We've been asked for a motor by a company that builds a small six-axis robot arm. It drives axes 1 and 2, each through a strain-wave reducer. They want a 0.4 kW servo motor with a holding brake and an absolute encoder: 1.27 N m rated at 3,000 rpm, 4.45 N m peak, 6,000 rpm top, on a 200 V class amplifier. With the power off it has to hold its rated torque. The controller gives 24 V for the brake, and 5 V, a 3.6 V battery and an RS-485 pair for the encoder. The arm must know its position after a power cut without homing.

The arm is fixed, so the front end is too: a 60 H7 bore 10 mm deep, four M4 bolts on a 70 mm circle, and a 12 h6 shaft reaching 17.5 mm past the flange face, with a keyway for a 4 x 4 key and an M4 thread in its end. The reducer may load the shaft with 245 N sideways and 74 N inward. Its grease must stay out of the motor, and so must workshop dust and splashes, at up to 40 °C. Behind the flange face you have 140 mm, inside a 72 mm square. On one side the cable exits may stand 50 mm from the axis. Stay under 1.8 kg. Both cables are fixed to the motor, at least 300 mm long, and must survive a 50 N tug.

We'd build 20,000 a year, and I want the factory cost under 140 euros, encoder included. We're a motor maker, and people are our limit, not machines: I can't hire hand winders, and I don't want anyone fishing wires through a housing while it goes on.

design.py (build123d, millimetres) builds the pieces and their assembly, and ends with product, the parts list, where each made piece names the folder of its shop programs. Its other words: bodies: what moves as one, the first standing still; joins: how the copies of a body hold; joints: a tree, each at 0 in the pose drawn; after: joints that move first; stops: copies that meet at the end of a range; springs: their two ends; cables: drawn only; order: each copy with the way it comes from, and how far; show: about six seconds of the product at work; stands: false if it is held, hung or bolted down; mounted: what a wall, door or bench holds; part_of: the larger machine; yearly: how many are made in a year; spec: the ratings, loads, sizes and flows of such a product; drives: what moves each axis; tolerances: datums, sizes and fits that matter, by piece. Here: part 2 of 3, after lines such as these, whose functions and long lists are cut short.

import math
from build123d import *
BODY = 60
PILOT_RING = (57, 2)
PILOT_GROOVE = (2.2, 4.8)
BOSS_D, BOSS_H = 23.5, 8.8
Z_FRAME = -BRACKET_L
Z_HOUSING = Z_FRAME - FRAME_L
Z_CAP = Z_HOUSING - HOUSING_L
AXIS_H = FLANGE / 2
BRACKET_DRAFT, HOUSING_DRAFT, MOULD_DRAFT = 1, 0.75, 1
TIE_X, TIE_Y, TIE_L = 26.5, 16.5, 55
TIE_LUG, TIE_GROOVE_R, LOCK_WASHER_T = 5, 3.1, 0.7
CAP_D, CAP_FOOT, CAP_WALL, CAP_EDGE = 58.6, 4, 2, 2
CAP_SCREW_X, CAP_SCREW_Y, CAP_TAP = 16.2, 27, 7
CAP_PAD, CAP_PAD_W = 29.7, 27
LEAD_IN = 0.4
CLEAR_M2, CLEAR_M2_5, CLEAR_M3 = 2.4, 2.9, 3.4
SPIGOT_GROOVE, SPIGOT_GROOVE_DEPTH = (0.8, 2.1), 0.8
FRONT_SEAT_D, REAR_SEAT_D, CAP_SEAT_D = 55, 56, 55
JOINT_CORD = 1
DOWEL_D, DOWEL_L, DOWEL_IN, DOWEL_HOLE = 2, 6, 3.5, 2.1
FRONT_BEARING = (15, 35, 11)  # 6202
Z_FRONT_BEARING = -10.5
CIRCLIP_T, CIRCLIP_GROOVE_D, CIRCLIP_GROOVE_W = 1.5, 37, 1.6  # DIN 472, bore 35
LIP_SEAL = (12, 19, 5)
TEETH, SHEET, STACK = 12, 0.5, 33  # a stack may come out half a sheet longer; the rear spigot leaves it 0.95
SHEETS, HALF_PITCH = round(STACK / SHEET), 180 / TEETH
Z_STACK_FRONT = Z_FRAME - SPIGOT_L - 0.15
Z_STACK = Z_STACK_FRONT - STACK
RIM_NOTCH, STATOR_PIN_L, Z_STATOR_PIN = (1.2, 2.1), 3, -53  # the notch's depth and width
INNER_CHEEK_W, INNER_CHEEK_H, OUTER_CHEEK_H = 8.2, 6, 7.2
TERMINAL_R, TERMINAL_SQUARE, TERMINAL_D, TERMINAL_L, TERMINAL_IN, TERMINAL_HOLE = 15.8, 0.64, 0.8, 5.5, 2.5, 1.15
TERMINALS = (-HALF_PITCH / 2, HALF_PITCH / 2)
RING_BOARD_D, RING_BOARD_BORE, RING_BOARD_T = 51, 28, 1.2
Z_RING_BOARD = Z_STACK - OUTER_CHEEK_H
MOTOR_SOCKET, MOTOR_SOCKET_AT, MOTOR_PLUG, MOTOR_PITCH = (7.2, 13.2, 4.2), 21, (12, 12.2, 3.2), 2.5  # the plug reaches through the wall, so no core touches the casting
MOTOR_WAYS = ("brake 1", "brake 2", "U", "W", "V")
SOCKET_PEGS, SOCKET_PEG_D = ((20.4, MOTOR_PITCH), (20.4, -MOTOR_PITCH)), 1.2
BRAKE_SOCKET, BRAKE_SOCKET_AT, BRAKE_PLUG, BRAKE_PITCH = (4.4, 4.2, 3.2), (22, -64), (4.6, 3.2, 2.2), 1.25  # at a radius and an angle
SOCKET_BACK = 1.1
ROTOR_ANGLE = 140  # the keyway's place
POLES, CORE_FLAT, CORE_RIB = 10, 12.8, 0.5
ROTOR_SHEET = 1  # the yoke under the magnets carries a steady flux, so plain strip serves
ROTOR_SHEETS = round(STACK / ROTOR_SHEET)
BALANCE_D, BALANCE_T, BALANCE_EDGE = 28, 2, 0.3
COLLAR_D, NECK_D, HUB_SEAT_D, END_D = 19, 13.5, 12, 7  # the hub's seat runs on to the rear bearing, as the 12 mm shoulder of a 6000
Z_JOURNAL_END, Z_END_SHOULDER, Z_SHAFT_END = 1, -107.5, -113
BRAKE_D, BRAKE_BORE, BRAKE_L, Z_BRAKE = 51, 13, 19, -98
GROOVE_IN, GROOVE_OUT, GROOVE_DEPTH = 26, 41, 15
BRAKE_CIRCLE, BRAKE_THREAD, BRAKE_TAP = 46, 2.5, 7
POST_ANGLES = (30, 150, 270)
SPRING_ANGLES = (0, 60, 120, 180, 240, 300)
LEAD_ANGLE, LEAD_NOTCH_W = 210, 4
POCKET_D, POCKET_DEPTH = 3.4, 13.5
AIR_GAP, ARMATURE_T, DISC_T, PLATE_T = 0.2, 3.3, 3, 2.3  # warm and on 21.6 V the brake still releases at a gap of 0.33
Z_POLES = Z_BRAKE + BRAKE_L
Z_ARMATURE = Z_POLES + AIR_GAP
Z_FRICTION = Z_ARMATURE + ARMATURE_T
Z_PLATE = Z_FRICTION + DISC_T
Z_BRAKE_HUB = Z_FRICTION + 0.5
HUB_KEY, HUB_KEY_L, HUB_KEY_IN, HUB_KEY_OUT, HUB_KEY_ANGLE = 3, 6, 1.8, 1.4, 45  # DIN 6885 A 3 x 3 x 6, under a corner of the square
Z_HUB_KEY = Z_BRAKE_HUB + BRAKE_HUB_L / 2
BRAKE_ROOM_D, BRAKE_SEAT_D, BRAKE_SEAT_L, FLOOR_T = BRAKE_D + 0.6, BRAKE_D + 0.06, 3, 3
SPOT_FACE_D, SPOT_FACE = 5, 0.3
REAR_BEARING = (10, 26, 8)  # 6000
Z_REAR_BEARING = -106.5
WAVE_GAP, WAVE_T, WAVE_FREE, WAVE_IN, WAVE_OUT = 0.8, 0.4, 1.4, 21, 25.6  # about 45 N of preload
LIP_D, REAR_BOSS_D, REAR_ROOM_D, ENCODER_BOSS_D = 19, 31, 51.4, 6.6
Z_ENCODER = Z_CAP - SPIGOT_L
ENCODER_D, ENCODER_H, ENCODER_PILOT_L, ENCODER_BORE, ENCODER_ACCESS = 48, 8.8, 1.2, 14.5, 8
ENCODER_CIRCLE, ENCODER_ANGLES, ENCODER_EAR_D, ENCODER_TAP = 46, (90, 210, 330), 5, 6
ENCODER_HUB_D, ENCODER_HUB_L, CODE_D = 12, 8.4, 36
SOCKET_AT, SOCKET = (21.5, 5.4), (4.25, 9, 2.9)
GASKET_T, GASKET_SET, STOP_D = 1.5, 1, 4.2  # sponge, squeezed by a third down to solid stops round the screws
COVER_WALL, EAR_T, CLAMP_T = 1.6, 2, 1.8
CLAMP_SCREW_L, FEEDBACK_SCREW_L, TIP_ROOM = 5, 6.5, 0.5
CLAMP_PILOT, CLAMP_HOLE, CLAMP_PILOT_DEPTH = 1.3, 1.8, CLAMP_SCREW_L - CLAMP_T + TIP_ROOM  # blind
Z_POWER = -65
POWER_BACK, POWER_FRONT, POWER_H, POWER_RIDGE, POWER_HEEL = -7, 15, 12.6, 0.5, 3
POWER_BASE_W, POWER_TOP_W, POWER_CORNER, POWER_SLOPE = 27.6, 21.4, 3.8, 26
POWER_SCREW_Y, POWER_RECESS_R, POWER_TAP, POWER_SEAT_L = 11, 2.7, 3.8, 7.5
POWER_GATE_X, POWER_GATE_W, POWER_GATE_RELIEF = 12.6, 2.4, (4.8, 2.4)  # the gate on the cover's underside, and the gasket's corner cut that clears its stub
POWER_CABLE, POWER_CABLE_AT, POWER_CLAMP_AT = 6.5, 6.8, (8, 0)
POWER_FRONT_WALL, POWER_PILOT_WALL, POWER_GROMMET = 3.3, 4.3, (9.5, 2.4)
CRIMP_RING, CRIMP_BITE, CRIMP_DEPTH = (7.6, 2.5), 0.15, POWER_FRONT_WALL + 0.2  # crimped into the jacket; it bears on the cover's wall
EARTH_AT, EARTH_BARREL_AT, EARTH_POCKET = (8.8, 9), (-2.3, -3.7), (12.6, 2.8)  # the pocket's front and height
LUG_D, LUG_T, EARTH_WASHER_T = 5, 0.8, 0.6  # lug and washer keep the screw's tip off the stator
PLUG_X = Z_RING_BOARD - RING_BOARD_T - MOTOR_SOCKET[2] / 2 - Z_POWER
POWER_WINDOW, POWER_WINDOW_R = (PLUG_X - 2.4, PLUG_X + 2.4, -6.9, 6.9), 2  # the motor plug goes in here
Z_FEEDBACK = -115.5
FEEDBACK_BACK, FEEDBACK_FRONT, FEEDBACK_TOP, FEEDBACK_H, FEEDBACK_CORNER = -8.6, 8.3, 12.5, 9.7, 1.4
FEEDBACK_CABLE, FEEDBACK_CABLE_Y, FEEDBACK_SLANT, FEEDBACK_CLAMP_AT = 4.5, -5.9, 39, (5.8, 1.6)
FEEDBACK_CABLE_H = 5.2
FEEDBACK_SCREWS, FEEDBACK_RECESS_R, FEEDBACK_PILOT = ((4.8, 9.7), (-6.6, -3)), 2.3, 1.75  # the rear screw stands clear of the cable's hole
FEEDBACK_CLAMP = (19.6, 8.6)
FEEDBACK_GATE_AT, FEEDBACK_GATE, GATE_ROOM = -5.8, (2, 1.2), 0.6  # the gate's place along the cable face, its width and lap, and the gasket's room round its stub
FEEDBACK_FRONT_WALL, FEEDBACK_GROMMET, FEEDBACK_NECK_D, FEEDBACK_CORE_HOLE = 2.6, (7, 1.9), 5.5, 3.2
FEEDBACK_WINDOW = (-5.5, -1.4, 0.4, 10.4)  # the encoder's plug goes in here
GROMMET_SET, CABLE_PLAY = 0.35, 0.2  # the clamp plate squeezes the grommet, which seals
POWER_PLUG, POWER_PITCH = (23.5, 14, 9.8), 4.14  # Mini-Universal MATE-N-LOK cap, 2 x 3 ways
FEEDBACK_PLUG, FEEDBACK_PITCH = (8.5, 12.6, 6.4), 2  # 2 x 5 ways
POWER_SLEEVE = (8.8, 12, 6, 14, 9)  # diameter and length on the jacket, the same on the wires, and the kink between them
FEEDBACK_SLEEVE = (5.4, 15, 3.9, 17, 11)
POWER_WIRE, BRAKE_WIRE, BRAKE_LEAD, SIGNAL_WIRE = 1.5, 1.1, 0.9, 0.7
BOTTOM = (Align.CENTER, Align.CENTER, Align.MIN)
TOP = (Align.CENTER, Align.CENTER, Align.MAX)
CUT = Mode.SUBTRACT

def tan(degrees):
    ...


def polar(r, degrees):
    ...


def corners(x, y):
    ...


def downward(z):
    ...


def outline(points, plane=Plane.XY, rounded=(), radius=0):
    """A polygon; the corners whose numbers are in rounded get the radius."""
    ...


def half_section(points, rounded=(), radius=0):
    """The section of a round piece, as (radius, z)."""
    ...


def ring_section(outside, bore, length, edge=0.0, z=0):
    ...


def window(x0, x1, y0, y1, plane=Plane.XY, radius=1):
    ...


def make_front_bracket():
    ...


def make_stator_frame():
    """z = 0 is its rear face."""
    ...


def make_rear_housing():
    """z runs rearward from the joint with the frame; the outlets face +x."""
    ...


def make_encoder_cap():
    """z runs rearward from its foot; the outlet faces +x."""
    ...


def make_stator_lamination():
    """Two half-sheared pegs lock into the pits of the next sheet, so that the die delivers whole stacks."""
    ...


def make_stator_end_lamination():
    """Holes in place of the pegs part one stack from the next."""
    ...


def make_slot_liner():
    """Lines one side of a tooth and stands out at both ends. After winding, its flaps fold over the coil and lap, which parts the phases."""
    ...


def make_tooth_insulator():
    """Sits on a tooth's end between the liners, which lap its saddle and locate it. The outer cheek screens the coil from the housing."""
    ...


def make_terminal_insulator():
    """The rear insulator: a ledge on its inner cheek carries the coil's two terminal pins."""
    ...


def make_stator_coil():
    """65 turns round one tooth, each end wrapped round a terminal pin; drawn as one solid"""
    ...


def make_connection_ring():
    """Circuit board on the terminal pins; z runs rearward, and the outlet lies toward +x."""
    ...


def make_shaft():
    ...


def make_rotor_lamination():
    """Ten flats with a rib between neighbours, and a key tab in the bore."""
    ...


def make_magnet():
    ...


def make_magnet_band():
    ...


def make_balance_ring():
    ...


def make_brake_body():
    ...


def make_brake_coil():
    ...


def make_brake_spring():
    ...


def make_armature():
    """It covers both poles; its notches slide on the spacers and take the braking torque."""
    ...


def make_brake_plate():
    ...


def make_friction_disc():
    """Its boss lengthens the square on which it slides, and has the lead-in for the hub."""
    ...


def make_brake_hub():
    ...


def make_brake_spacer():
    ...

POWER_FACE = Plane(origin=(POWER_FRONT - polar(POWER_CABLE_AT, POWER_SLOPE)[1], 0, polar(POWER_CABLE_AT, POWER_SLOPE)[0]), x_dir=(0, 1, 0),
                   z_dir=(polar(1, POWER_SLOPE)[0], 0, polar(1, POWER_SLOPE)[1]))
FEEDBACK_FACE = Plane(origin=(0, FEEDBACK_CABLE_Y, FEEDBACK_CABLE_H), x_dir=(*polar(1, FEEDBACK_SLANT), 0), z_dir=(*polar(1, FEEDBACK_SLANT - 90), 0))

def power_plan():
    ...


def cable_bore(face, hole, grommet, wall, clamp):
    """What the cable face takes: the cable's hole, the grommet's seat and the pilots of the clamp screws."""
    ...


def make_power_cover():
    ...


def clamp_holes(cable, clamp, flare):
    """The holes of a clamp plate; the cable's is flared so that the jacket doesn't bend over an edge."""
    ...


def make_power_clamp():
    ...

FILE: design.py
def make_power_gasket():
    side, (along, across) = POWER_BASE_W / 2, POWER_GATE_RELIEF
    with BuildPart() as part:
        extrude(outline(power_plan()), GASKET_T)
        with BuildSketch():
            with Locations((0, POWER_SCREW_Y + 5), (0, -POWER_SCREW_Y - 5)):
                RectangleRounded(2 * POWER_RECESS_R, 10 + STOP_D + 0.1, STOP_D / 2)
            # one window on the housing for the cores and one on the frame for the earth lug; the web between them covers the seam
            add(window(POWER_WINDOW[0], POWER_WINDOW[1] + 1.5, *POWER_WINDOW[2:], radius=POWER_WINDOW_R))
            with Locations(EARTH_AT):
                Circle(LUG_D / 2 + 0.3)
                SlotCenterPoint(Vector(EARTH_BARREL_AT) / 2, EARTH_BARREL_AT, 2.6)
            # the corner under the cover's gate, where its base is solid
            add(outline([(POWER_FRONT - along, -side), (POWER_FRONT, -side), (POWER_FRONT, across - side)]))
        extrude(amount=GASKET_T, mode=CUT)
    return part.part


def feedback_plan(wall=0.0, face_wall=0.0):
    back, front, top = FEEDBACK_BACK + wall, FEEDBACK_FRONT - wall, FEEDBACK_TOP - wall
    slant = lambda x: FEEDBACK_CABLE_Y + x * tan(FEEDBACK_SLANT) + face_wall / polar(1, FEEDBACK_SLANT)[0]
    corner = FEEDBACK_CORNER - wall / 2
    return [(back, slant(back)), (front, slant(front)), (front, top), (back + corner, top), (back, top - corner)]


def feedback_recesses(r, plane=Plane.XY):
    """The two screw recesses: one opens upward, the other to the rear."""
    flip = plane.z_dir.Z
    with BuildSketch(plane) as sketch:
        for (x, y), (dx, dy) in zip(FEEDBACK_SCREWS, ((0, 3), (-3, 0))):
            with Locations((x + dx, flip * (y + dy))):
                SlotCenterToCenter(6, 2 * r, rotation=90 if dy else 0)
    return sketch.sketch


def feedback_room():
    roof = FEEDBACK_H - COVER_WALL
    with BuildPart() as room:
        extrude(outline(feedback_plan(COVER_WALL, FEEDBACK_FRONT_WALL - 0.15)), roof, taper=MOULD_DRAFT)
        extrude(feedback_recesses(FEEDBACK_RECESS_R + 1.3, downward(roof)), roof, taper=MOULD_DRAFT, mode=CUT)
        # a boss under the roof keeps the upper clamp screw's pilot blind
        with Locations(FEEDBACK_FACE):
            with Locations((FEEDBACK_CLAMP_AT[0], FEEDBACK_CLAMP_AT[1] + 0.5)):
                Box(3.2, 4, CLAMP_PILOT_DEPTH + 0.8, align=TOP, mode=CUT)
            # the rear screw's boss is tied to the cable's wall
            with Locations((-FEEDBACK_CORE_HOLE / 2 - 0.3, 0, 0)):
                Box(FEEDBACK_H, 2 * FEEDBACK_H, 2 * FEEDBACK_FRONT_WALL, rotation=(-MOULD_DRAFT, 0, -MOULD_DRAFT), align=(Align.MAX, Align.CENTER, Align.MAX), mode=CUT)
    return room.part


def feedback_bore():
    return cable_bore(FEEDBACK_FACE, FEEDBACK_CORE_HOLE, FEEDBACK_GROMMET, FEEDBACK_FRONT_WALL, FEEDBACK_CLAMP_AT)


def make_feedback_cover():
    with BuildPart() as part:
        extrude(outline(feedback_plan(0, -1), rounded=(2,), radius=0.8), FEEDBACK_H, taper=2)
        split(bisect_by=FEEDBACK_FACE, keep=Keep.BOTTOM)
        extrude(feedback_recesses(FEEDBACK_RECESS_R + (FEEDBACK_H - EAR_T) * tan(MOULD_DRAFT), downward(FEEDBACK_H)), FEEDBACK_H - EAR_T, taper=MOULD_DRAFT, mode=CUT)
        with Locations(*FEEDBACK_SCREWS):
            Cylinder(CLEAR_M2 / 2, EAR_T, align=BOTTOM, mode=CUT)
        add(feedback_room(), mode=CUT)
        add(feedback_bore(), mode=CUT)
    return part.part


def make_feedback_clamp():
    with BuildPart() as part:
        with BuildSketch():
            with Locations((0, FEEDBACK_H / 2 - FEEDBACK_CABLE_H + 0.3)):
                RectangleRounded(*FEEDBACK_CLAMP, 0.8)
        extrude(amount=CLAMP_T, taper=2)
        clamp_holes(FEEDBACK_NECK_D, FEEDBACK_CLAMP_AT, LEAD_IN / 2)
    return part.part


def feedback_gate_spot():
    """On the edge of the cover's base, where the rear screw's boss makes it wide."""
    x, y = polar(FEEDBACK_GATE_AT, FEEDBACK_SLANT)
    return x, FEEDBACK_CABLE_Y + y


def make_feedback_gasket():
    width, lap = FEEDBACK_GATE
    with BuildPart() as part:
        extrude(outline(feedback_plan(), rounded=range(5), radius=0.8), GASKET_T)
        extrude(feedback_recesses(STOP_D / 2 + 0.1), GASKET_T, mode=CUT)
        extrude(window(*FEEDBACK_WINDOW), GASKET_T, mode=CUT)
        # a notch leaves the stub of the cover's gate free, in the gap that the stops keep
        with BuildSketch():
            with Locations(feedback_gate_spot()):
                RectangleRounded(width + 2 * GATE_ROOM, 2 * (lap + GATE_ROOM), 0.8, rotation=FEEDBACK_SLANT)
        extrude(amount=GASKET_T, mode=CUT)
    return part.part


# ================================================================ bought parts
def shank(d, length, point=0.12, tip=0.76):
    return [(d / 2, 0), (d / 2, point * d - length), (tip * d / 2, -length), (0, -length)]


def make_socket_screw(d, length):
    """ISO 4762."""
    head, key = {2.5: (4.5, 2), 3: (5.5, 2.5)}[d]
    with BuildPart() as part:
        revolve(half_section([(0, d), (0.91 * head / 2, d), (head / 2, 0.9 * d), (head / 2, 0), *shank(d, length)]), Axis.Z)
        with BuildSketch(Plane.XY.offset(d)):
            RegularPolygon(key / 2, 6, major_radius=False)
        extrude(amount=-0.55 * d, mode=CUT)
    return part.part


def make_button_screw(d, length):
    """ISO 7380."""
    head, high, key = {2.5: (4.7, 1.4, 1.5), 3: (5.7, 1.65, 2)}[d]
    with BuildPart() as part:
        revolve(half_section([(0, high), (0.43 * d, high), (head / 2, 0.2 * d), (head / 2, 0), *shank(d, length)], (2,), d / 4), Axis.Z)
        with BuildSketch(Plane.XY.offset(high)):
            RegularPolygon(key / 2, 6, major_radius=False)
        extrude(amount=-0.6 * high, mode=CUT)
    return part.part


def make_pan_screw(d, length, tapping=False):
    """ISO 7045, or the same head on a tapping screw."""
    head, high = (0.95 * d, 0.83 * d) if tapping else (d, 0.8 * d)
    with BuildPart() as part:
        revolve(half_section([(0, high), (head, high), (head, 0), *(shank(d, length, 0.8, 0.18) if tapping else shank(d, length))], (1,), high / 2), Axis.Z)
        with BuildSketch(Plane.XY.offset(high)):
            Rectangle(1.1 * d, 0.25 * d)
            Rectangle(0.25 * d, 1.1 * d)
        extrude(amount=-0.55 * high, mode=CUT)
    return part.part


def make_lock_washer(outside, bore, thick):
    with BuildPart() as part:
        revolve(ring_section(outside, bore, thick), Axis.Z, 350)
    return part.part


def make_pin(d, length, edge):
    with BuildPart() as part:
        Cylinder(d / 2, length, align=BOTTOM)
        chamfer(part.edges().filter_by(GeomType.CIRCLE), edge)
    return part.part


def make_terminal_pin():
    """Square wire, pointed at both ends; only its corners bite into the insulator's round hole."""
    with BuildPart() as part:
        Box(TERMINAL_SQUARE, TERMINAL_SQUARE, TERMINAL_L, align=BOTTOM)
        chamfer(part.edges().filter_by(Axis.Z, reverse=True), 0.15)
        chamfer(part.edges().filter_by(Axis.Z), 0.02)
    return part.part


def make_hub_key():
    with BuildPart() as part:
        with BuildSketch(Plane.YZ):
            SlotOverall(HUB_KEY_L, HUB_KEY, rotation=90)
        extrude(amount=HUB_KEY)
    return part.part


def make_o_ring(bore, cord):
    with BuildPart() as part:
        Torus((bore + cord) / 2, cord / 2)
    return part.part


def make_inner_ring(bore, outside, width):
    with BuildPart() as part:
        revolve(ring_section(bore + 0.32 * (outside - bore), bore, width, 0.3), Axis.Z)
    return part.part


def make_outer_ring(bore, outside, width):
    """The balls, the cage and both seals are drawn as part of it"""
    lip, land, r = (bore + 0.34 * (outside - bore)) / 2, (outside - 0.25 * (outside - bore)) / 2, outside / 2
    with BuildPart() as part:
        revolve(half_section([(lip, 0.3), (land, 0.3), (land, 0), (r - 0.3, 0), (r, 0.3), (r, width - 0.3), (r - 0.3, width), (land, width), (land, width - 0.3), (lip, width - 0.3)]), Axis.Z)
    return part.part


def make_circlip():
    with BuildPart() as part:
        with BuildSketch():
            Circle(CIRCLIP_GROOVE_D / 2)
            with Locations((0.7, 0)):
                Circle(CIRCLIP_GROOVE_D / 2 - 2.7, mode=CUT)
            with Locations(polar(15.4, 20), polar(15.4, -20)):
                Circle(2.1)
                Circle(1.1, mode=CUT)
            Polygon((0, 0), polar(25, -13), polar(25, 13), align=None, mode=CUT)
        extrude(amount=CIRCLIP_T)
    return part.part


def make_wave_washer():
    """Drawn at its free height, which the seat takes down to WAVE_GAP."""
    rise, steps = (WAVE_FREE - WAVE_T) / 2, 8
    with BuildPart() as part:
        for wave in range(3):
            for k in range(steps + 1):
                angle, z = 120 * (wave + k / steps), WAVE_GAP / 2 + rise * math.cos(2 * math.pi * k / steps)
                with BuildSketch(Plane(origin=(*polar((WAVE_IN + WAVE_OUT) / 4, angle), z), x_dir=(*polar(1, angle), 0), z_dir=(*polar(1, angle - 90), 0))):
                    Rectangle((WAVE_OUT - WAVE_IN) / 2, WAVE_T)
            loft()
    return part.part


def make_lip_seal():
    r, case, width = LIP_SEAL[0] / 2, LIP_SEAL[1] / 2, LIP_SEAL[2]
    with BuildPart() as part:
        revolve(half_section([(r + 0.7, 0), (case - 0.3, 0), (case, 0.3), (case, width), (case - 1, width), (case - 1, 1.2), (r + 1.5, 1.2), (r + 1.5, width - 0.6), (r + 0.5, width - 0.6), (r, width - 1.4), (r, width - 1.8), (r + 0.7, 1.2)]), Axis.Z)
    return part.part


def make_grommet(cable, outside, length):
    with BuildPart() as part:
        revolve(ring_section(outside, cable, length, 0.25), Axis.Z)
    return part.part


def make_feedback_grommet():
    """Moulded onto the jacket's end, flange and neck; the clamp plate traps the flange, so a pull goes into the cover."""
    flange, length = FEEDBACK_GROMMET
    with BuildPart() as part:
        add(make_grommet(FEEDBACK_CABLE, flange, length))
        revolve(ring_section(FEEDBACK_NECK_D, FEEDBACK_CABLE, length + CLAMP_T - GROMMET_SET - 0.5, z=0.5), Axis.Z)
    return part.part


def make_crimp_ring():
    with BuildPart() as part:
        revolve(ring_section(CRIMP_RING[0], POWER_CABLE - 2 * CRIMP_BITE, CRIMP_RING[1], 0.1), Axis.Z)
    return part.part


LUG_BARREL = Plane(origin=(*EARTH_BARREL_AT, 2.5), x_dir=(0, 1, 0), z_dir=(*polar(1, 180), tan(POWER_SLOPE)))


def make_earth_lug():
    with BuildPart() as part:
        with BuildSketch():
            Circle(LUG_D / 2)
            SlotCenterPoint(Vector(EARTH_BARREL_AT) / 2, EARTH_BARREL_AT, 2)
            Circle(1.35, mode=CUT)
        extrude(amount=LUG_T)
        with Locations(EARTH_BARREL_AT):
            Box(LUG_T, 1.4, 1.7, align=(Align.MAX, Align.CENTER, Align.MIN))
        with Locations(LUG_BARREL):
            Cylinder(1.1, 2.5, align=BOTTOM)
            Cylinder(POWER_WIRE / 2 + 0.05, 2.5, align=BOTTOM, mode=CUT)
    return part.part


def make_ring_socket(socket, plug, pegs=()):
    """A side-entry socket that lies on the connection ring; its mouth faces +x, and a rib off the middle keys it."""
    length, _, high = socket
    with BuildPart() as part:
        Box(*socket, align=BOTTOM)
        with Locations((SOCKET_BACK - length / 2, 0, high / 2)):
            add(plug_body(plug), mode=CUT)
        for x, y in pegs:
            with Locations((x - MOTOR_SOCKET_AT, y)):
                Cylinder(SOCKET_PEG_D / 2 - 0.03, RING_BOARD_T - 0.2, align=TOP)
    return part.part


def plug_body(plug):
    length, width, high = plug
    with BuildPart() as body:
        Box(*plug, align=(Align.MIN, Align.CENTER, Align.CENTER))
        chamfer(body.edges().filter_by(Axis.X), high / 8)
        with Locations((length / 2, width / 6, high / 2)):
            Box(length, 0.6, high / 4, mode=CUT)
    return body.part


def make_ring_plug(plug, count, pitch, wire):
    """Its tip is at x = 0; the wires leave toward +x."""
    with BuildPart() as part:
        add(plug_body(plug))
        with Locations(Plane.YZ.offset(plug[0])):
            with GridLocations(pitch, 0, count, 1):
                Cylinder(wire / 2 + 0.05, plug[0] / 3, align=TOP, mode=CUT)
    return part.part


def make_encoder():
    """The kit's fixed part: base with pilot, read head, turn counter, board and socket as one; z runs rearward. Its inside is undrawn"""
    r, pilot, room, (length, width, high) = ENCODER_D / 2, LIP_D / 2 - 0.01, CODE_D / 2 + 1, SOCKET
    with BuildPart() as part:
        revolve(half_section([(ENCODER_BORE / 2, -ENCODER_PILOT_L), (pilot - 0.3, -ENCODER_PILOT_L), (pilot, 0.3 - ENCODER_PILOT_L), (pilot, 0), (r, 0), (r, ENCODER_H),
                              (ENCODER_ACCESS / 2, ENCODER_H), (ENCODER_ACCESS / 2, ENCODER_H - 1), (room, ENCODER_H - 1), (room, 2), (ENCODER_BORE / 2, 2)]), Axis.Z)
        with Locations(*[polar(ENCODER_CIRCLE / 2, a) for a in ENCODER_ANGLES]):
            Cylinder(ENCODER_EAR_D / 2, ENCODER_H, align=BOTTOM)
            Cylinder(CLEAR_M2 / 2, ENCODER_H, align=BOTTOM, mode=CUT)
        with Locations((*SOCKET_AT, ENCODER_H)):
            Box(length, width, high, align=BOTTOM)
            with Locations((0.6, 0, 0.45)):
                Box(length - 1.2, width - 1.2, high - 0.9, align=BOTTOM, mode=CUT)
    return part.part


def make_encoder_hub():
    """The kit's turning part, with its etched disc; the central screw clamps it on the shaft's shoulder at any angle."""
    bore, r, depth, disc = END_D / 2, ENCODER_HUB_D / 2, Z_END_SHOULDER - Z_SHAFT_END + 0.5, ENCODER_HUB_L - 2
    with BuildPart() as part:
        revolve(half_section([(bore + 0.3, 0), (r - 0.3, 0), (r, 0.3), (r, disc - 1.5), (2 * r, disc - 1.5), (2 * r, disc), (CODE_D / 2, disc), (CODE_D / 2, disc + 0.5), (r, disc + 0.5),
                              (r, ENCODER_HUB_L), (CLEAR_M3 / 2, ENCODER_HUB_L), (CLEAR_M3 / 2, depth), (bore, depth), (bore, 0.3)]), Axis.Z)
    return part.part


def make_encoder_plug():
    length, width, high = SOCKET
    with BuildPart() as part:
        with Locations((0.6, 0, 0.47)):
            Box(length - 1.2, width - 1.24, high - 0.94, align=BOTTOM)
        with Locations((length / 2 + 1, 0, 0.1)):
            Box(2, width, high - 0.1, align=BOTTOM)
    return part.part


def ways(count, pitch):
    return [((k // 2 - (count / 2 - 1) / 2) * pitch, (k % 2 - 0.5) * pitch) for k in range(count)]


def make_power_plug():
    """The wires enter at z = 0; the mouth faces +z."""
    length, width, high = POWER_PLUG
    with BuildPart() as part:
        Box(width, high, length, align=BOTTOM)
        chamfer(part.edges().group_by(Axis.Z)[-1], 0.4)
        Box(width + 0.6, high, 1, align=BOTTOM)  # rim at the wire end
        with Locations(*ways(6, POWER_PITCH)):
            Cylinder(1.5, 4, align=BOTTOM, mode=CUT)
            with Locations((0, 0, length)):
                Box(3.5, 3.5, 9, align=TOP, mode=CUT)
        # ramp for the mating plug's latch
        extrude(outline([(high / 2, 2), (high / 2 + 1.6, 9), (high / 2, 14)], Plane.YZ), 2, both=True)
    return part.part


def make_feedback_plug():
    """The wires enter at z = 0; the mouth faces +z."""
    length, width, high = FEEDBACK_PLUG
    with BuildPart() as part:
        Box(width - 1, high, length - 1, align=BOTTOM)
        with Locations((0, -high / 2, 0)):
            Box(width + 0.4, 3, 1.2, align=BOTTOM)
        with Locations((0, high / 2, length - 2.4)):
            Box(1.3, 2.4, 2.4, align=BOTTOM)
        with Locations(*ways(10, FEEDBACK_PITCH)):
            Box(1.4, 1.4, 2, align=BOTTOM, mode=CUT)
    return part.part


def make_feedback_plug_shell():
    """The plug's grey outer shell, slotted for its key."""
    length, width, high = FEEDBACK_PLUG
    with BuildPart() as part:
        with Locations((0, 0, 1.2)):
            Box(width, high + 1, length - 1.2, align=BOTTOM)
        chamfer(part.edges().filter_by(Axis.Z), 0.3)
        # a guide rib on each side, and the tab that locks the shell on
        with Locations((0, high / 2 - 0.5, length / 2)):
            Box(width + 0.8, 1.4, 3)
        with Locations((0, high / 2 + 0.25, 0.3)):
            Box(2.6, 0.5, 1, align=BOTTOM)
        Box(width - 1, high, length, align=BOTTOM, mode=CUT)
        with Locations((0, high / 2, length)):
            Box(1.4, 2, 2.5, align=TOP, mode=CUT)
    return part.part


def make_sleeve(cable, thick, on_jacket, thin, on_wires, kink):
    """Heat-shrink tube over the jacket's end, which is at z = 0."""
    bore = thin - 0.6
    with BuildPart() as part:
        revolve(half_section([(0, -on_jacket), (thick / 2, -on_jacket), (thick / 2, 1), (thin / 2 - 0.2, 2.6), (0, 2.6)], (2,), 2), Axis.Z)
        with Locations(Location((0, 0, 0), (0, -kink, 0))):
            Cylinder(thin / 2, on_wires, align=BOTTOM)
            with Locations((0, 0, -1)):
                Cylinder(bore / 2, on_wires + 1, align=BOTTOM, mode=CUT)
        Cylinder(cable / 2, on_jacket, align=TOP, mode=CUT)
    return part.part


# ================================================================ places
MOTOR = Location(Plane(origin=(0, 0, AXIS_H), x_dir=(0, 1, 0), z_dir=(1, 0, 0)))


def ahead(z, turn=0, at=(0, 0)):
    """At the station z, facing the shaft end."""
    return MOTOR * Location((*at, z), (0, 0, turn))


def astern(z, turn=0, at=(0, 0)):
    """At the station z, facing the cap."""
    return MOTOR * Location((0, 0, z), (0, 180, 0)) * Location((*at, 0), (0, 0, turn))


def aimed(origin, way, across):
    way = Vector(way).normalized()
    return Location(Plane(origin=origin, z_dir=way, x_dir=Vector(across) - way * way.dot(Vector(across))))


POWER_SEAT = aimed((Z_POWER, -BODY / 2, AXIS_H), (0, -1, 0), (1, 0, 0))
POWER_COVER = POWER_SEAT * Location((0, 0, GASKET_SET))
POWER_EXIT = POWER_COVER * Location(POWER_FACE)
EARTH_LUG = POWER_SEAT * Location((*EARTH_AT, 0))
FEEDBACK_SEAT = aimed((Z_FEEDBACK, -CAP_PAD, AXIS_H), (0, -1, 0), (1, 0, 0))
FEEDBACK_COVER = FEEDBACK_SEAT * Location((0, 0, GASKET_SET))
FEEDBACK_EXIT = FEEDBACK_COVER * Location(FEEDBACK_FACE)
RING_TOP = astern(Z_RING_BOARD - RING_BOARD_T)
MOTOR_SOCKET_PLACE = RING_TOP * Location((MOTOR_SOCKET_AT, 0, 0))
MOTOR_PLUG_PLACE = MOTOR_SOCKET_PLACE * Location((SOCKET_BACK - MOTOR_SOCKET[0] / 2, 0, MOTOR_SOCKET[2] / 2))
BRAKE_SOCKET_PLACE = RING_TOP * Location((*polar(*BRAKE_SOCKET_AT), 0), (0, 0, BRAKE_SOCKET_AT[1] + 90))
BRAKE_PLUG_PLACE = BRAKE_SOCKET_PLACE * Location((SOCKET_BACK - BRAKE_SOCKET[0] / 2, 0, BRAKE_SOCKET[2] / 2))
ENCODER_TOP = astern(Z_ENCODER - ENCODER_H)
ENCODER_SOCKET = ENCODER_TOP * Location((*SOCKET_AT, 0))
POWER_END = aimed((-63.7, 104, 20), (-0.1, 0.86, 0.5), (1, 0, 0))
POWER_MOUTH = POWER_END * Location((0, 0, 0), (0, -POWER_SLEEVE[4], 0)) * Location((0, 0, POWER_SLEEVE[3]))
POWER_PLUG_AT = aimed((-82.6, 133.5, 42), (-0.92, 0.24, 0.3), (0, 0.8, -0.6))
FEEDBACK_END = aimed((121.2, -7, 2.8), (0.14, 1, 0), (1, 0, 0))
FEEDBACK_MOUTH = FEEDBACK_END * Location((0, 0, 0), (0, -FEEDBACK_SLEEVE[4], 0)) * Location((0, 0, FEEDBACK_SLEEVE[3]))
FEEDBACK_PLUG_AT = aimed((122.4, 29, 7.5), (0, 1, -0.05), (-1, 0, -0.3))
TOOTH_ANGLES = range(0, 360, 360 // TEETH)
Z_MIDDLE = Z_STACK + STACK / 2
Z_GROOVE = sum(SPIGOT_GROOVE) / 2

if __name__ == "__main__":
    stator_lamination, end_lamination, rotor_lamination = make_stator_lamination(), make_stator_end_lamination(), make_rotor_lamination()
    insulator, terminal_insulator, terminal_pin = make_tooth_insulator(), make_terminal_insulator(), make_terminal_pin()
    liner, coil, magnet, balance_ring = make_slot_liner(), make_stator_coil(), make_magnet(), make_balance_ring()
    spring, spacer, dowel, lock_washer = make_brake_spring(), make_brake_spacer(), make_pin(DOWEL_D, DOWEL_L, 0.2), make_lock_washer(5.6, 3.1, LOCK_WASHER_T)
    joint_ring = make_o_ring(FRONT_SEAT_D - 2 * SPIGOT_GROOVE_DEPTH, JOINT_CORD)
    tie_screw, brake_screw, plate_screw = make_socket_screw(3, TIE_L), make_socket_screw(BRAKE_THREAD, 8), make_button_screw(BRAKE_THREAD, 14)
    cap_screw, board_screw, power_screw = make_pan_screw(2, 10), make_pan_screw(2, 14), make_pan_screw(2, 6)
    feedback_screw, clamp_screw = make_pan_screw(2.2, FEEDBACK_SCREW_L, True), make_pan_screw(1.6, CLAMP_SCREW_L, True)
    assembly = Compound(children=[
        ahead(0) * make_front_bracket(),  # Front bracket-1
        ahead(Z_HOUSING) * make_stator_frame(),  # Stator frame-1
        astern(Z_HOUSING) * make_rear_housing(),  # Rear housing-1
        astern(Z_CAP) * make_encoder_cap(),  # Encoder cap-1
        *[astern(Z_HOUSING - TIE_LUG, at=p) * lock_washer for p in corners(TIE_X, TIE_Y)],  # Lock washer
        *[astern(Z_HOUSING - TIE_LUG - LOCK_WASHER_T, at=p) * tie_screw for p in corners(TIE_X, TIE_Y)],  # Tie screw
        *[astern(Z_CAP - CAP_FOOT, at=p) * cap_screw for p in corners(CAP_SCREW_X, CAP_SCREW_Y)],  # Cap screw
        *[ahead(z, at=(CAP_SCREW_X, CAP_SCREW_Y)) * dowel for z in (Z_FRAME + DOWEL_IN - DOWEL_L, Z_HOUSING - DOWEL_IN)],  # Dowel
        ahead(sum(PILOT_GROOVE) / 2) * make_o_ring(*PILOT_RING),  # Pilot O-ring-1
        *[ahead(z - Z_GROOVE) * joint_ring for z in (Z_FRAME, Z_CAP)],  # Joint O-ring
        ahead(Z_HOUSING + Z_GROOVE) * make_o_ring(REAR_SEAT_D - 2 * SPIGOT_GROOVE_DEPTH, JOINT_CORD),  # Housing O-ring-1
        ahead(BOSS_H - LIP_SEAL[2]) * make_lip_seal(),  # Lip seal-1
        ahead(Z_FRONT_BEARING) * make_outer_ring(*FRONT_BEARING),  # Front bearing outer ring-1
        ahead(Z_FRONT_BEARING) * make_inner_ring(*FRONT_BEARING),  # Front bearing inner ring-1
        ahead(Z_FRONT_BEARING - CIRCLIP_T) * make_circlip(),  # Circlip-1
        ahead(Z_REAR_BEARING) * make_outer_ring(*REAR_BEARING),  # Rear bearing outer ring-1
        ahead(Z_REAR_BEARING) * make_inner_ring(*REAR_BEARING),  # Rear bearing inner ring-1
        ahead(Z_REAR_BEARING - WAVE_GAP) * make_wave_washer(),  # Wave washer-1
        *[ahead(Z_STACK + k * SHEET, a) * stator_lamination for a in TOOTH_ANGLES for k in range(SHEETS - 1)],  # Stator lamination
        *[ahead(Z_STACK_FRONT - SHEET, a) * end_lamination for a in TOOTH_ANGLES],  # Stator end lamination
        POWER_SEAT * Location((Z_STATOR_PIN - Z_POWER, 0, -STATOR_PIN_L)) * make_pin(DOWEL_D, STATOR_PIN_L, 0.2),  # Stator pin-1
        *[ahead(Z_STACK_FRONT, a) * insulator for a in TOOTH_ANGLES],  # Tooth insulator
        *[astern(Z_STACK, 180 - a) * terminal_insulator for a in TOOTH_ANGLES],  # Terminal insulator
        *[ahead(Z_STACK - INNER_CHEEK_H + TERMINAL_IN - TERMINAL_L, a, polar(TERMINAL_R, a + b)) * terminal_pin for a in TOOTH_ANGLES for b in TERMINALS],  # Terminal pin
        *[ahead(Z_MIDDLE, a) * Location((0, 0, 0), (flip, 0, 0)) * liner for a in TOOTH_ANGLES for flip in (0, 180)],  # Slot liner
        *[ahead(Z_MIDDLE, a) * coil for a in TOOTH_ANGLES],  # Stator coil
        astern(Z_RING_BOARD) * make_connection_ring(),  # Connection ring-1
        MOTOR_SOCKET_PLACE * make_ring_socket(MOTOR_SOCKET, MOTOR_PLUG, SOCKET_PEGS),  # Motor socket-1
        MOTOR_PLUG_PLACE * make_ring_plug(MOTOR_PLUG, len(MOTOR_WAYS), MOTOR_PITCH, POWER_WIRE),  # Motor plug-1
        BRAKE_SOCKET_PLACE * make_ring_socket(BRAKE_SOCKET, BRAKE_PLUG),  # Brake socket-1
        BRAKE_PLUG_PLACE * make_ring_plug(BRAKE_PLUG, 2, BRAKE_PITCH, BRAKE_LEAD),  # Brake plug-1
        ahead(0, ROTOR_ANGLE) * make_shaft(),  # Shaft-1
        *[ahead(Z_STACK_FRONT - (k + 1) * ROTOR_SHEET, ROTOR_ANGLE) * rotor_lamination for k in range(ROTOR_SHEETS)],  # Rotor lamination
        *[ahead(Z_STACK, ROTOR_ANGLE + k * 360 / POLES) * Location((CORE_FLAT, 0, 0)) * magnet for k in range(POLES)],  # Magnet
        ahead(Z_STACK) * make_magnet_band(),  # Magnet band-1
        *[ahead(z) * balance_ring for z in (Z_STACK_FRONT, Z_STACK - BALANCE_T)],  # Balance ring

        ahead(Z_HUB_KEY, ROTOR_ANGLE) * Location((HUB_SEAT_D / 2 - HUB_KEY_IN, 0, 0)) * make_hub_key(),  # Hub key-1
        ahead(Z_BRAKE_HUB, ROTOR_ANGLE - HUB_KEY_ANGLE) * make_brake_hub(),  # Brake hub-1
        ahead(Z_BRAKE) * make_brake_body(),  # Brake body-1
        ahead(Z_POLES - GROOVE_DEPTH) * make_brake_coil(),  # Brake coil-1
        *[ahead(Z_POLES - POCKET_DEPTH, at=polar(BRAKE_CIRCLE / 2, a)) * spring for a in SPRING_ANGLES],  # Brake spring
        *[ahead(Z_POLES, at=polar(BRAKE_CIRCLE / 2, a)) * spacer for a in POST_ANGLES],  # Brake spacer
        ahead(Z_ARMATURE) * make_armature(),  # Armature-1
        ahead(Z_FRICTION, ROTOR_ANGLE - HUB_KEY_ANGLE) * make_friction_disc(),  # Friction disc-1
        ahead(Z_PLATE) * make_brake_plate(),  # Brake plate-1
        *[ahead(Z_PLATE + PLATE_T, at=polar(BRAKE_CIRCLE / 2, a)) * plate_screw for a in POST_ANGLES],  # Plate screw
        *[astern(Z_BRAKE - FLOOR_T + SPOT_FACE, at=polar(BRAKE_CIRCLE / 2, 180 - a)) * brake_screw for a in POST_ANGLES],  # Brake screw
        astern(Z_ENCODER) * make_encoder(),  # Encoder-1
        astern(Z_END_SHOULDER) * make_encoder_hub(),  # Encoder hub-1
        astern(Z_END_SHOULDER - ENCODER_HUB_L) * make_button_screw(3, 8),  # Hub screw-1
        *[ENCODER_TOP * Location((*polar(ENCODER_CIRCLE / 2, a), 0)) * board_screw for a in ENCODER_ANGLES],  # Board screw
        ENCODER_SOCKET * make_encoder_plug(),  # Encoder plug-1
        EARTH_LUG * make_earth_lug(),  # Earth lug-1
        EARTH_LUG * Location((0, 0, LUG_T)) * make_lock_washer(5.1, 2.6, EARTH_WASHER_T),  # Earth washer-1
        EARTH_LUG * Location((0, 0, LUG_T + EARTH_WASHER_T)) * make_pan_screw(2.5, 4),  # Earth screw-1
        POWER_SEAT * make_power_gasket(),  # Power gasket-1
        POWER_COVER * make_power_cover(),  # Power cover-1
        *[POWER_COVER * Location((0, y, EAR_T)) * power_screw for y in (POWER_SCREW_Y, -POWER_SCREW_Y)],  # Power cover screw
        POWER_EXIT * Location((0, 0, GROMMET_SET - POWER_GROMMET[1])) * make_grommet(POWER_CABLE, *POWER_GROMMET),  # Power grommet-1
        POWER_EXIT * make_power_clamp(),  # Power clamp-1
        POWER_EXIT * Location((0, 0, -CRIMP_DEPTH - CRIMP_RING[1])) * make_crimp_ring(),  # Crimp ring-1
        FEEDBACK_SEAT * make_feedback_gasket(),  # Feedback gasket-1
        FEEDBACK_COVER * make_feedback_cover(),  # Feedback cover-1
        *[FEEDBACK_COVER * Location((*p, EAR_T)) * feedback_screw for p in FEEDBACK_SCREWS],  # Feedback cover screw
        FEEDBACK_EXIT * Location((0, 0, GROMMET_SET - FEEDBACK_GROMMET[1])) * make_feedback_grommet(),  # Feedback grommet-1
        FEEDBACK_EXIT * make_feedback_clamp(),  # Feedback clamp-1
        *[face * Location((way * x, y, CLAMP_T)) * clamp_screw for face, (x, y) in ((POWER_EXIT, POWER_CLAMP_AT), (FEEDBACK_EXIT, FEEDBACK_CLAMP_AT)) for way in (1, -1)],  # Clamp screw
        POWER_END * make_sleeve(POWER_CABLE, *POWER_SLEEVE),  # Power sleeve-1
        POWER_PLUG_AT * make_power_plug(),  # Power plug-1
        FEEDBACK_END * make_sleeve(FEEDBACK_CABLE, *FEEDBACK_SLEEVE),  # Feedback sleeve-1
        FEEDBACK_PLUG_AT * make_feedback_plug(),  # Feedback plug-1
        FEEDBACK_PLUG_AT * make_feedback_plug_shell(),  # Feedback plug shell-1
    ])


# ================================================================ product
def made(material, finish):
    return {"material": material, "finish": finish}


def bought(name, finish=None, **more):
    return {"bought": name, **({"finish": finish} if finish else {}), **more}


ENCODER_KIT = "optical absolute kit encoder 48 mm, 23 bits a turn, 16-bit magnetic turn counter on a 3.6 V battery (30 uA), RS-485, 5 V 0.5 W, 6000 rpm, 105 C"
SEALED_BEARING = "deep groove ball bearing {}-2RZ C3, sealed, polyurea grease for 150 C"
PIECES = {
    "Front bracket": made("aluminium A380", "aluminium"),
    "Stator frame": made("aluminium 6063-T6", "black paint"),
    "Rear housing": made("aluminium A380", "aluminium"),
    "Encoder cap": made("PBT-GF30 V0", "black plastic"),
    "Stator lamination": made("electrical steel M400-50A", "steel"),
    "Stator end lamination": made("electrical steel M400-50A", "steel"),
    "Tooth insulator": made("PBT-GF30 V0", "white plastic"),
    "Terminal insulator": made("PBT-GF30 V0", "white plastic"),
    "Connection ring": made("FR4", "green plastic"),
    "Shaft": made("steel C45", "steel"),
    "Rotor lamination": made("steel DC01", "steel"),
    "Balance ring": made("brass C360", "brass"),
    "Brake hub": made("sintered steel", "steel"),
    "Brake body": made("sintered steel", "blackened steel"),  # pure soft-magnetic iron powder
    "Brake spring": made("spring steel", "steel"),
    "Brake spacer": made("stainless steel 303", "stainless steel"),
    "Armature": made("steel DC01", "blackened steel"),
    "Friction disc": made("bakelite", "brown plastic"),  # phenolic holding-brake lining with friction fillers, static friction 0.35 at least
    "Brake plate": made("steel DC01", "blackened steel"),
    "Power gasket": made("foam", "black rubber"),  # both gaskets are closed-cell EPDM sponge
    "Power cover": made("PBT-GF30 V0", "black plastic"),
    "Power clamp": made("PBT-GF30 V0", "black plastic"),
    "Feedback gasket": made("foam", "black rubber"),
    "Feedback cover": made("PBT-GF30 V0", "black plastic"),
    "Feedback clamp": made("PBT-GF30 V0", "black plastic"),
    # Wire and tape are bought; the maker winds the coils and the band
    "Stator coil": bought("enamelled copper wire 0.5 mm, IEC 60317-13 grade 1 (0.544 overall at most), wound in layers as a motor coil of 65 turns, 0.53 ohm, 2.4 A", "copper", material="copper", grams=10.7),
    "Slot liner": bought("creased aramid slot paper 0.13 mm with a polyester core (NMN), class F, 5 kV", "#e8dfc0 plastic", material="card", grams=0.12),
    "Terminal pin": bought("tinned coil terminal pin, 0.64 square x 5.5", "tin", material="phosphor bronze"),
    "Brake coil": bought("self-bonding copper wire 0.22 mm, wound as a brake coil of 1600 turns, 24 V 7.6 W", "copper", material="copper", grams=58),
    "Magnet": bought("NdFeB N42SH loaf magnet 33 x 7.4 x 2.7, nickel plated", "nickel", material="NdFeB", grams=4.6),
    "Magnet band": bought("resin-impregnated glass banding tape 0.2 mm", "#d8cfa0 plastic", material="glass fibre tape", grams=1.1),
    "Front bearing outer ring": bought(SEALED_BEARING.format(6202), "steel", material="bearing steel 100Cr6"),
    "Front bearing inner ring": bought(SEALED_BEARING.format(6202), "steel", material="bearing steel 100Cr6"),
    "Rear bearing outer ring": bought(SEALED_BEARING.format(6000), "steel", material="bearing steel 100Cr6"),
    "Rear bearing inner ring": bought(SEALED_BEARING.format(6000), "steel", material="bearing steel 100Cr6"),
    "Circlip": bought("DIN 472 circlip 35 x 1.5", "blackened steel", material="spring steel", flexible=True),
    "Wave washer": bought("wave spring washer 21 x 25.6 x 0.4", "steel", material="spring steel", flexible=True),
    "Lip seal": bought("radial shaft seal 12 x 19 x 5, FKM", "brown rubber", material="rubber FKM"),
    "Pilot O-ring": bought("ORING 57x2", "black rubber", material="rubber NBR"),
    "Joint O-ring": bought("ORING 53x1", "black rubber", material="rubber NBR"),
    "Housing O-ring": bought("ORING 54x1", "black rubber", material="rubber NBR"),
    "Dowel": bought("ISO2338 2x6"),
    "Stator pin": bought("ISO2338 2x3"),
    "Hub key": bought("DIN 6885 A parallel key 3 x 3 x 6", "steel", material="steel C45"),
    "Earth washer": bought("DIN 127 spring lock washer M2.5", "zinc steel", material="spring steel"),
    "Lock washer": bought("DIN 7980 spring lock washer M3", "zinc steel", material="spring steel"),
    "Tie screw": bought("ISO4762 M3x55", "zinc steel"),
    "Brake screw": bought("ISO4762 M2.5x8"),
    "Plate screw": bought("ISO7380 M2.5x14"),
    "Hub screw": bought("ISO7380 M3x8"),
    "Cap screw": bought("ISO7045 M2x10", "blackened steel"),
    "Board screw": bought("ISO7045 M2x14"),
    "Earth screw": bought("ISO7045 M2.5x4"),
    "Power cover screw": bought("ISO7045 M2x6", "blackened steel"),
    "Feedback cover screw": bought("TAPPING 2.2x6.5", "blackened steel"),
    "Clamp screw": bought("TAPPING 1.6x5", "blackened steel"),
    "Earth lug": bought("crimp ring terminal M2.5 for 0.5 mm2, tongue 0.8 thick", "tin", material="copper"),
    "Encoder": bought(ENCODER_KIT, "black plastic", material="PPS-GF40", grams=20),
    "Encoder hub": bought(ENCODER_KIT, "aluminium", material="aluminium 6061-T6", grams=5),
    "Encoder plug": bought("1 mm crimp plug connector, 7 ways, 50 V 1 A, 105 C", "white plastic", material="PA6", grams=0.1),
    "Motor socket": bought("keyed 2.5 mm blade socket connector, side entry, 5 ways, 300 V 10 A, 125 C", "black plastic", material="PA6-GF30 V0", grams=0.6),
    "Motor plug": bought("keyed 2.5 mm blade plug connector, 5 ways, 300 V 10 A, 125 C", "black plastic", material="PA6-GF30 V0", grams=1.1),
    "Brake socket": bought("keyed 1.25 mm socket connector, side entry, 2 ways, 50 V 1 A, 125 C", "#e9e0c8 plastic", material="PA6-GF30 V0", grams=0.1),
    "Brake plug": bought("keyed 1.25 mm crimp plug connector, 2 ways, 50 V 1 A, 125 C", "white plastic", material="PA6-GF30 V0", grams=0.1),
    "Crimp ring": bought("cable crimp ring 7.6 x 2.5 for a 6.5 mm jacket", "tin", material="copper"),
    "Power grommet": bought("cable grommet 6.5 x 9.5 x 2.4", "black rubber", material="rubber NBR"),
    "Feedback grommet": bought("strain-relief grommet 4.5 x 7, sold moulded onto the PUR cable", "black rubber", material="TPU"),
    "Power sleeve": bought("adhesive-lined heat-shrink sleeve 9 mm", "black rubber", material="TPE"),
    "Feedback sleeve": bought("heat-shrink sleeve 6 mm", "black rubber", material="TPE"),
    "Power plug": bought("Mini-Universal MATE-N-LOK plug connector, 6 ways, 600 V 9.5 A", "#d9dbd6 plastic", material="PA6", grams=4),
    "Feedback plug": bought("2 mm crimp plug connector, 10 ways, 250 V 2 A", "black plastic", material="PA6", grams=0.8),
    "Feedback plug shell": bought("2 mm crimp plug connector, 10 ways, 250 V 2 A", "grey plastic", material="PA6", grams=0.3),
}
for name, piece in PIECES.items():
    if "bought" not in piece:
        piece["folder"] = name.lower().replace(" ", "_")


def copies(name, count, first=1):
    return [f"{name}-{k}" for k in range(first, first + count)]


def spot(place, *point):
    return [round(v, 2) for v in (place * Location(point)).position]


def heading(place, *way):
    return [round(v, 3) for v in (place * Location(way)).position - place.position]


def via(place, point, way):
    return ["stator", spot(place, *point), heading(place, *way)]


def cable(d, finish, *through):
    return {"d": d, "finish": finish, "through": list(through)}


def put(names, way, travel, **more):
    return {"put": [names] if isinstance(names, str) else names, "from": way, "travel": travel, **more}


FLOOR = Location()
FRONT, REAR, SIDE, OUT = [1, 0, 0], [-1, 0, 0], [0, -1, 0], (0, 0, 1)

# Supply rails, all from the robot's controller, which also holds the amplifier, the fuses, the winding's overload model,
# the brake coil's suppressor and the stop circuit:
#   U, V, W  200 V class, 2.4 A rated, 9.5 A peak: power plug, power cable (0.5 mm2), motor plug, connection ring, twelve coils in star
#   earth    power plug, power cable, lug on the stator frame; its core lies in a loop under the cover, and is the last to take a pull
#   brake    24 V, 0.32 A from the brake output: power plug, power cable, motor plug, connection ring, brake plug, brake coil; a stop or a power loss applies the brake
#   encoder  5 V, 0.1 A, with a 3.6 V backup battery (30 uA) and an RS-485 pair: feedback plug, feedback cable, encoder plug
POWER_JACKET_END, FEEDBACK_JACKET_END = -CRIMP_DEPTH - CRIMP_RING[1] - 0.2, GROMMET_SET - FEEDBACK_GROMMET[1]
CABLES = [
    cable(POWER_CABLE, "black rubber", via(POWER_EXIT, (0, 0, POWER_JACKET_END), OUT), via(POWER_EXIT, (0, 0, 4), OUT),
          via(FLOOR, (-25.5, -53, 26.5), (1, -0.5, -0.3)), via(FLOOR, (15, -66, 16), (1, -0.02, -0.2)), via(FLOOR, (58, -43.5, 9), (0.66, 0.74, -0.13)),
          via(FLOOR, (75.5, -1, 4), (0.02, 1, -0.06)), via(FLOOR, (52, 40, 3.3), (-0.8, 0.6, 0)), via(FLOOR, (13, 58.5, 3.3), (-0.96, 0.28, 0)),
          via(FLOOR, (-34, 68, 3.6), (-0.96, 0.27, 0.03)), via(POWER_END, (0, 0, -POWER_SLEEVE[1]), OUT), via(POWER_END, (0, 0, -0.5), OUT)),
    cable(FEEDBACK_CABLE, "black rubber", via(FEEDBACK_EXIT, (0, 0, FEEDBACK_JACKET_END), OUT), via(FEEDBACK_EXIT, (0, 0, 4), OUT),
          via(FLOOR, (-98.5, -39, 8.5), (0.8, -0.36, -0.46)), via(FLOOR, (-75, -53.5, 3), (0.79, -0.6, -0.1)), via(FLOOR, (-32, -91.5, 2.3), (0.76, -0.65, 0)),
          via(FLOOR, (-10, -107.5, 2.3), (0.87, -0.49, 0)), via(FLOOR, (37, -120.5, 2.3), (1, -0.02, 0)), via(FLOOR, (88, -101.5, 2.3), (0.72, 0.69, 0)),
          via(FLOOR, (113.5, -48.5, 2.4), (0.25, 0.97, 0)), via(FEEDBACK_END, (0, 0, -FEEDBACK_SLEEVE[1]), OUT), via(FEEDBACK_END, (0, 0, -0.5), OUT)),
]

# The cores of the power cable: colour, diameter, place in the jacket, way in the plug, and a point and heading of its loose end.
POWER_CORES = {"U": ("red", POWER_WIRE, (-1.5, -0.9), 1, (-77, 123, 33), (-0.6, 0.55, 0.55)), "V": ("white", POWER_WIRE, (-1.5, 0.9), 2, (-74, 128, 33), (-0.45, 0.6, 0.65)),
               "W": ("black", POWER_WIRE, (0, 1.7), 3, (-72, 126, 32), (-0.6, 0.6, 0.5)), "earth": ("green", POWER_WIRE, (1.5, -0.9), 0, (-68.5, 123, 35), (-0.55, 0.6, 0.55)),
               "brake 1": ("yellow", BRAKE_WIRE, (0, -1.7), 4, (-71.5, 127, 35.5), (-0.5, 0.55, 0.65)), "brake 2": ("blue", BRAKE_WIRE, (1.5, 0.9), 5, (-70.5, 129, 33), (-0.55, 0.6, 0.55))}
JACKET = {"V": 30, "earth": 90, "brake 1": 150, "brake 2": 210, "U": 270, "W": 330}  # where each core lies round the jacket's end
INNER_WAYS = {"earth": [*[via(EARTH_LUG * Location(LUG_BARREL), (0, 0, z), OUT) for z in (0.5, 2.5)], via(POWER_COVER, (-0.6, 2.8, 6), (0, -1, 0.1))]}
for k, name in enumerate(MOTOR_WAYS):
    y, rise = (k - 2) * MOTOR_PITCH, polar(0.8, JACKET[name])[1]
    INNER_WAYS[name] = [*[via(MOTOR_PLUG_PLACE, (MOTOR_PLUG[0] - inside, y, 0), (1, 0, 0)) for inside in (2, 0)], via(POWER_COVER, (PLUG_X + 3.2, 0.8 * y, 3.2 + rise), (1, -0.08 * y, 0.1))]
for name, (colour, d, core, way, point, slope) in POWER_CORES.items():
    hole = ways(6, POWER_PITCH)[way]
    CABLES.append(cable(d, f"{colour} plastic", *INNER_WAYS[name], via(POWER_EXIT, (*polar(1.7, JACKET[name]), POWER_JACKET_END), OUT)))
    CABLES.append(cable(d, f"{colour} plastic", via(POWER_END, (*core, -0.5), OUT), via(POWER_MOUTH, (*core, 0), OUT), via(FLOOR, point, slope),
                        via(POWER_PLUG_AT, (*hole, 0), OUT), via(POWER_PLUG_AT, (*hole, 3.8), OUT)))

# The brake coil's leads run forward in the notches of body, armature and plate, and turn into their plug.
NOTCH = ahead(0, LEAD_ANGLE)
for colour, side in (("yellow", -1), ("blue", 1)):
    lane, y = BRAKE_CIRCLE / 2 + side * BRAKE_PITCH / 2, side * BRAKE_PITCH / 2
    CABLES.append(cable(BRAKE_LEAD, f"{colour} plastic", via(NOTCH, (GROOVE_OUT / 2 - 0.3, y, Z_POLES - 9), (1, 0, 0.4)), via(NOTCH, (lane, y, Z_POLES - 4), OUT), via(NOTCH, (lane, y, Z_PLATE + 1.5), OUT),
                        *[via(BRAKE_PLUG_PLACE, (BRAKE_PLUG[0] - inside, -y, 0), (-1, 0, 0)) for inside in (0, 1.2)]))

# The cores of the feedback cable: 5 V, ground, battery, battery ground, data, inverted data, shield. Their loop under the cover lets it be lifted to reach the plug.
for k, (colour, way) in enumerate((("red", 9), ("black", 5), ("brown", 1), ("yellow", 0), ("blue", 8), ("green", 3), ("grey", 2))):
    core, hole = polar(0.9 * (k < 6), 60 * k), ways(10, FEEDBACK_PITCH)[way]
    CABLES.append(cable(SIGNAL_WIRE, f"{colour} plastic", via(ENCODER_SOCKET, (SOCKET[0] / 2 + 2, 3 - k, 1.5), (1, 0, 0)), via(FEEDBACK_COVER, (-3.5, SOCKET_AT[1] + 0.8 * (3 - k), 3), OUT),
                        via(FEEDBACK_COVER, (0.5, 3.8 + core[0], 5.5 + core[1]), (1, -0.3, -0.5)), via(FEEDBACK_COVER, (2.4 + core[0], 1.2, 2.4 + core[1]), (-0.5, -0.8, -0.2)),
                        via(FEEDBACK_EXIT, (*core, -FEEDBACK_FRONT_WALL - 0.4), OUT), via(FEEDBACK_EXIT, (*core, FEEDBACK_JACKET_END), OUT)))
    CABLES.append(cable(SIGNAL_WIRE, f"{colour} plastic", via(FEEDBACK_END, (*core, -0.5), OUT), via(FEEDBACK_MOUTH, (*core, 0), OUT), via(FEEDBACK_MOUTH, (core[0] + 0.5, core[1] - 1, 9), (0.1, -0.2, 1)),
                        via(FEEDBACK_PLUG_AT, (*hole, 0), OUT), via(FEEDBACK_PLUG_AT, (*hole, 1.9), OUT)))

STACKS = [[*copies("Stator lamination", SHEETS - 1, k * (SHEETS - 1) + 1), f"Stator end lamination-{k + 1}"] for k in range(TEETH)]
ROTOR_STACK, PINS = copies("Rotor lamination", ROTOR_SHEETS), copies("Terminal pin", 2 * TEETH)
ROTOR = ["Shaft-1", "Front bearing inner ring-1", "Rear bearing inner ring-1", *copies("Magnet", POLES), "Magnet band-1", *copies("Balance ring", 2),
         "Hub key-1", "Brake hub-1", "Friction disc-1", "Encoder hub-1", "Hub screw-1", *ROTOR_STACK]

JOINS = [
    ["Front bearing inner ring-1", "Shaft-1", "press"], ["Rear bearing inner ring-1", "Shaft-1", "press"],
    ["Balance ring-1", "Shaft-1", "press"], ["Balance ring-2", "Shaft-1", "press"],
    *[[pin, f"Terminal insulator-{k // 2 + 1}", "press"] for k, pin in enumerate(PINS)],
    # these are drawn at their fitted size and have their oversize as sold; the plugs hold by their friction locks
    ["Lip seal-1", "Front bracket-1", "press"], ["Dowel-1", "Front bracket-1", "press"], ["Dowel-2", "Rear housing-1", "press"], ["Stator pin-1", "Stator frame-1", "press"],
    ["Encoder plug-1", "Encoder-1", "press"], ["Motor plug-1", "Motor socket-1", "press"], ["Brake plug-1", "Brake socket-1", "press"],
    ["Circlip-1", "Front bracket-1", "snap"], ["Motor socket-1", "Connection ring-1", "solder"], ["Brake socket-1", "Connection ring-1", "solder"],
    ["Brake coil-1", "Brake body-1", "glue"],
    # heat-resistant retaining compound takes the end play out of the fixed bearing, which cures pushed against its shoulder; the circlip backs it up
    ["Front bearing outer ring-1", "Front bracket-1", "glue"],
    ["Brake hub-1", "Shaft-1", "glue"], [ROTOR_STACK[ROTOR_SHEETS // 2], "Shaft-1", "glue"],
    # medium-strength thread locker, which a driver undoes
    ["Hub screw-1", "Shaft-1", "glue"],
    *[[screw, "Brake body-1", "glue"] for screw in (*copies("Plate screw", 3), *copies("Brake screw", 3))],
    *[[screw, "Rear housing-1", "glue"] for screw in (*copies("Board screw", 3), *copies("Cap screw", 4), *copies("Power cover screw", 2))],
    # the gaskets are self-adhesive toward the motor; the power gasket thus closes the seam between frame and housing under its cover
    ["Power gasket-1", "Rear housing-1", "glue"], ["Power gasket-1", "Stator frame-1", "glue"], ["Feedback gasket-1", "Encoder cap-1", "glue"],
    *[[magnet, other, "glue"] for magnet in copies("Magnet", POLES) for other in (ROTOR_STACK[ROTOR_SHEETS // 2], "Magnet band-1")],
    *[[pin, other, "solder"] for k, pin in enumerate(PINS) for other in (f"Stator coil-{k // 2 + 1}", "Connection ring-1")],
    # impregnating varnish bonds each wound tooth
    *[[piece, f"Stator coil-{k}", "glue"] for k in range(1, TEETH + 1) for piece in (f"Tooth insulator-{k}", f"Terminal insulator-{k}", f"Slot liner-{2 * k - 1}", f"Slot liner-{2 * k}")],
    *[[f"{piece}-{k + 1}", stack[end], "glue"] for k, stack in enumerate(STACKS) for piece, end in (("Tooth insulator", -1), ("Terminal insulator", 0))],
    # twelve laser seams, which stop just short of the end faces, make the teeth one ring, and the shrunk frame grips it all round;
    *[[STACKS[k - 1][end], STACKS[k][end], "weld"] for k in range(TEETH) for end in (0, -1)],
    *[[STACKS[0][end], "Stator frame-1", "press"] for end in (0, -1)],
    # the die clinches the stator's sheets by their pegs; the rotor's carry a bonding varnish and are baked on the shaft
    *[[a, b, "crimp"] for stack in STACKS for a, b in zip(stack, stack[1:])],
    *[[a, b, "glue"] for a, b in zip(ROTOR_STACK, ROTOR_STACK[1:])],
]


def tooth_steps(k):
    """The sheets come together in the die; the insulators slide in between the liners."""
    return [{"put": STACKS[k][:1]}, *[put(sheet, FRONT, 3) for sheet in STACKS[k][1:]], put(copies("Slot liner", 2, 2 * k + 1), FRONT, 40),
            put(f"Tooth insulator-{k + 1}", FRONT, 5), put(f"Terminal insulator-{k + 1}", REAR, 5), put(PINS[2 * k:2 * k + 2], REAR, 6), {"put": [f"Stator coil-{k + 1}"], "in_place": "wound"}]


ORDER = [
    {"put": ["Front bracket-1"]},
    put(["Front bearing outer ring-1", "Front bearing inner ring-1"], REAR, 30), put("Circlip-1", REAR, 20), put("Dowel-1", REAR, 10), put("Joint O-ring-1", REAR, 8),
    {"group": "rotor", "steps": [
        {"put": ["Shaft-1"]}, put("Balance ring-1", REAR, 90), *[put(sheet, REAR, 90) for sheet in ROTOR_STACK],
        put(copies("Magnet", POLES), REAR, 90), put("Balance ring-2", REAR, 60), {"put": ["Magnet band-1"], "in_place": "wound"},
        put("Hub key-1", heading(ahead(0, ROTOR_ANGLE), 1, 0, 0), 6), put("Brake hub-1", REAR, 45)]},
    put("@rotor", REAR, 50),  # a sleeve through the bracket's throat backs the bearing's inner ring
    *[{"group": f"tooth {k + 1}", "steps": tooth_steps(k)} for k in range(TEETH)],
    {"group": "ring", "steps": [{"put": ["Connection ring-1"]}, put(["Motor socket-1", "Brake socket-1"], REAR, 5)]},
    # a collet closes the teeth round a mandrel for welding; the ring is soldered on, the winding varnished, and the hot frame slides over it along its pin
    {"group": "core", "steps": [{"put": ["@tooth 1"]}, *[put(f"@tooth {k + 1}", REAR, 55) for k in range(1, TEETH)], put("@ring", REAR, 8)]},
    {"group": "stator", "steps": [{"put": ["Stator frame-1"]}, put("Stator pin-1", SIDE, 6), put("@core", REAR, 55)]},
    put("@stator", REAR, 100),
    {"group": "brake", "steps": [
        {"put": ["Brake body-1"]}, put("Brake coil-1", FRONT, 16), put(copies("Brake spring", 6), FRONT, 14), put("Armature-1", FRONT, 8), put(copies("Brake spacer", 3), FRONT, 10),
        put("Friction disc-1", FRONT, 8), put("Brake plate-1", FRONT, 8), put(copies("Plate screw", 3), FRONT, 15)]},
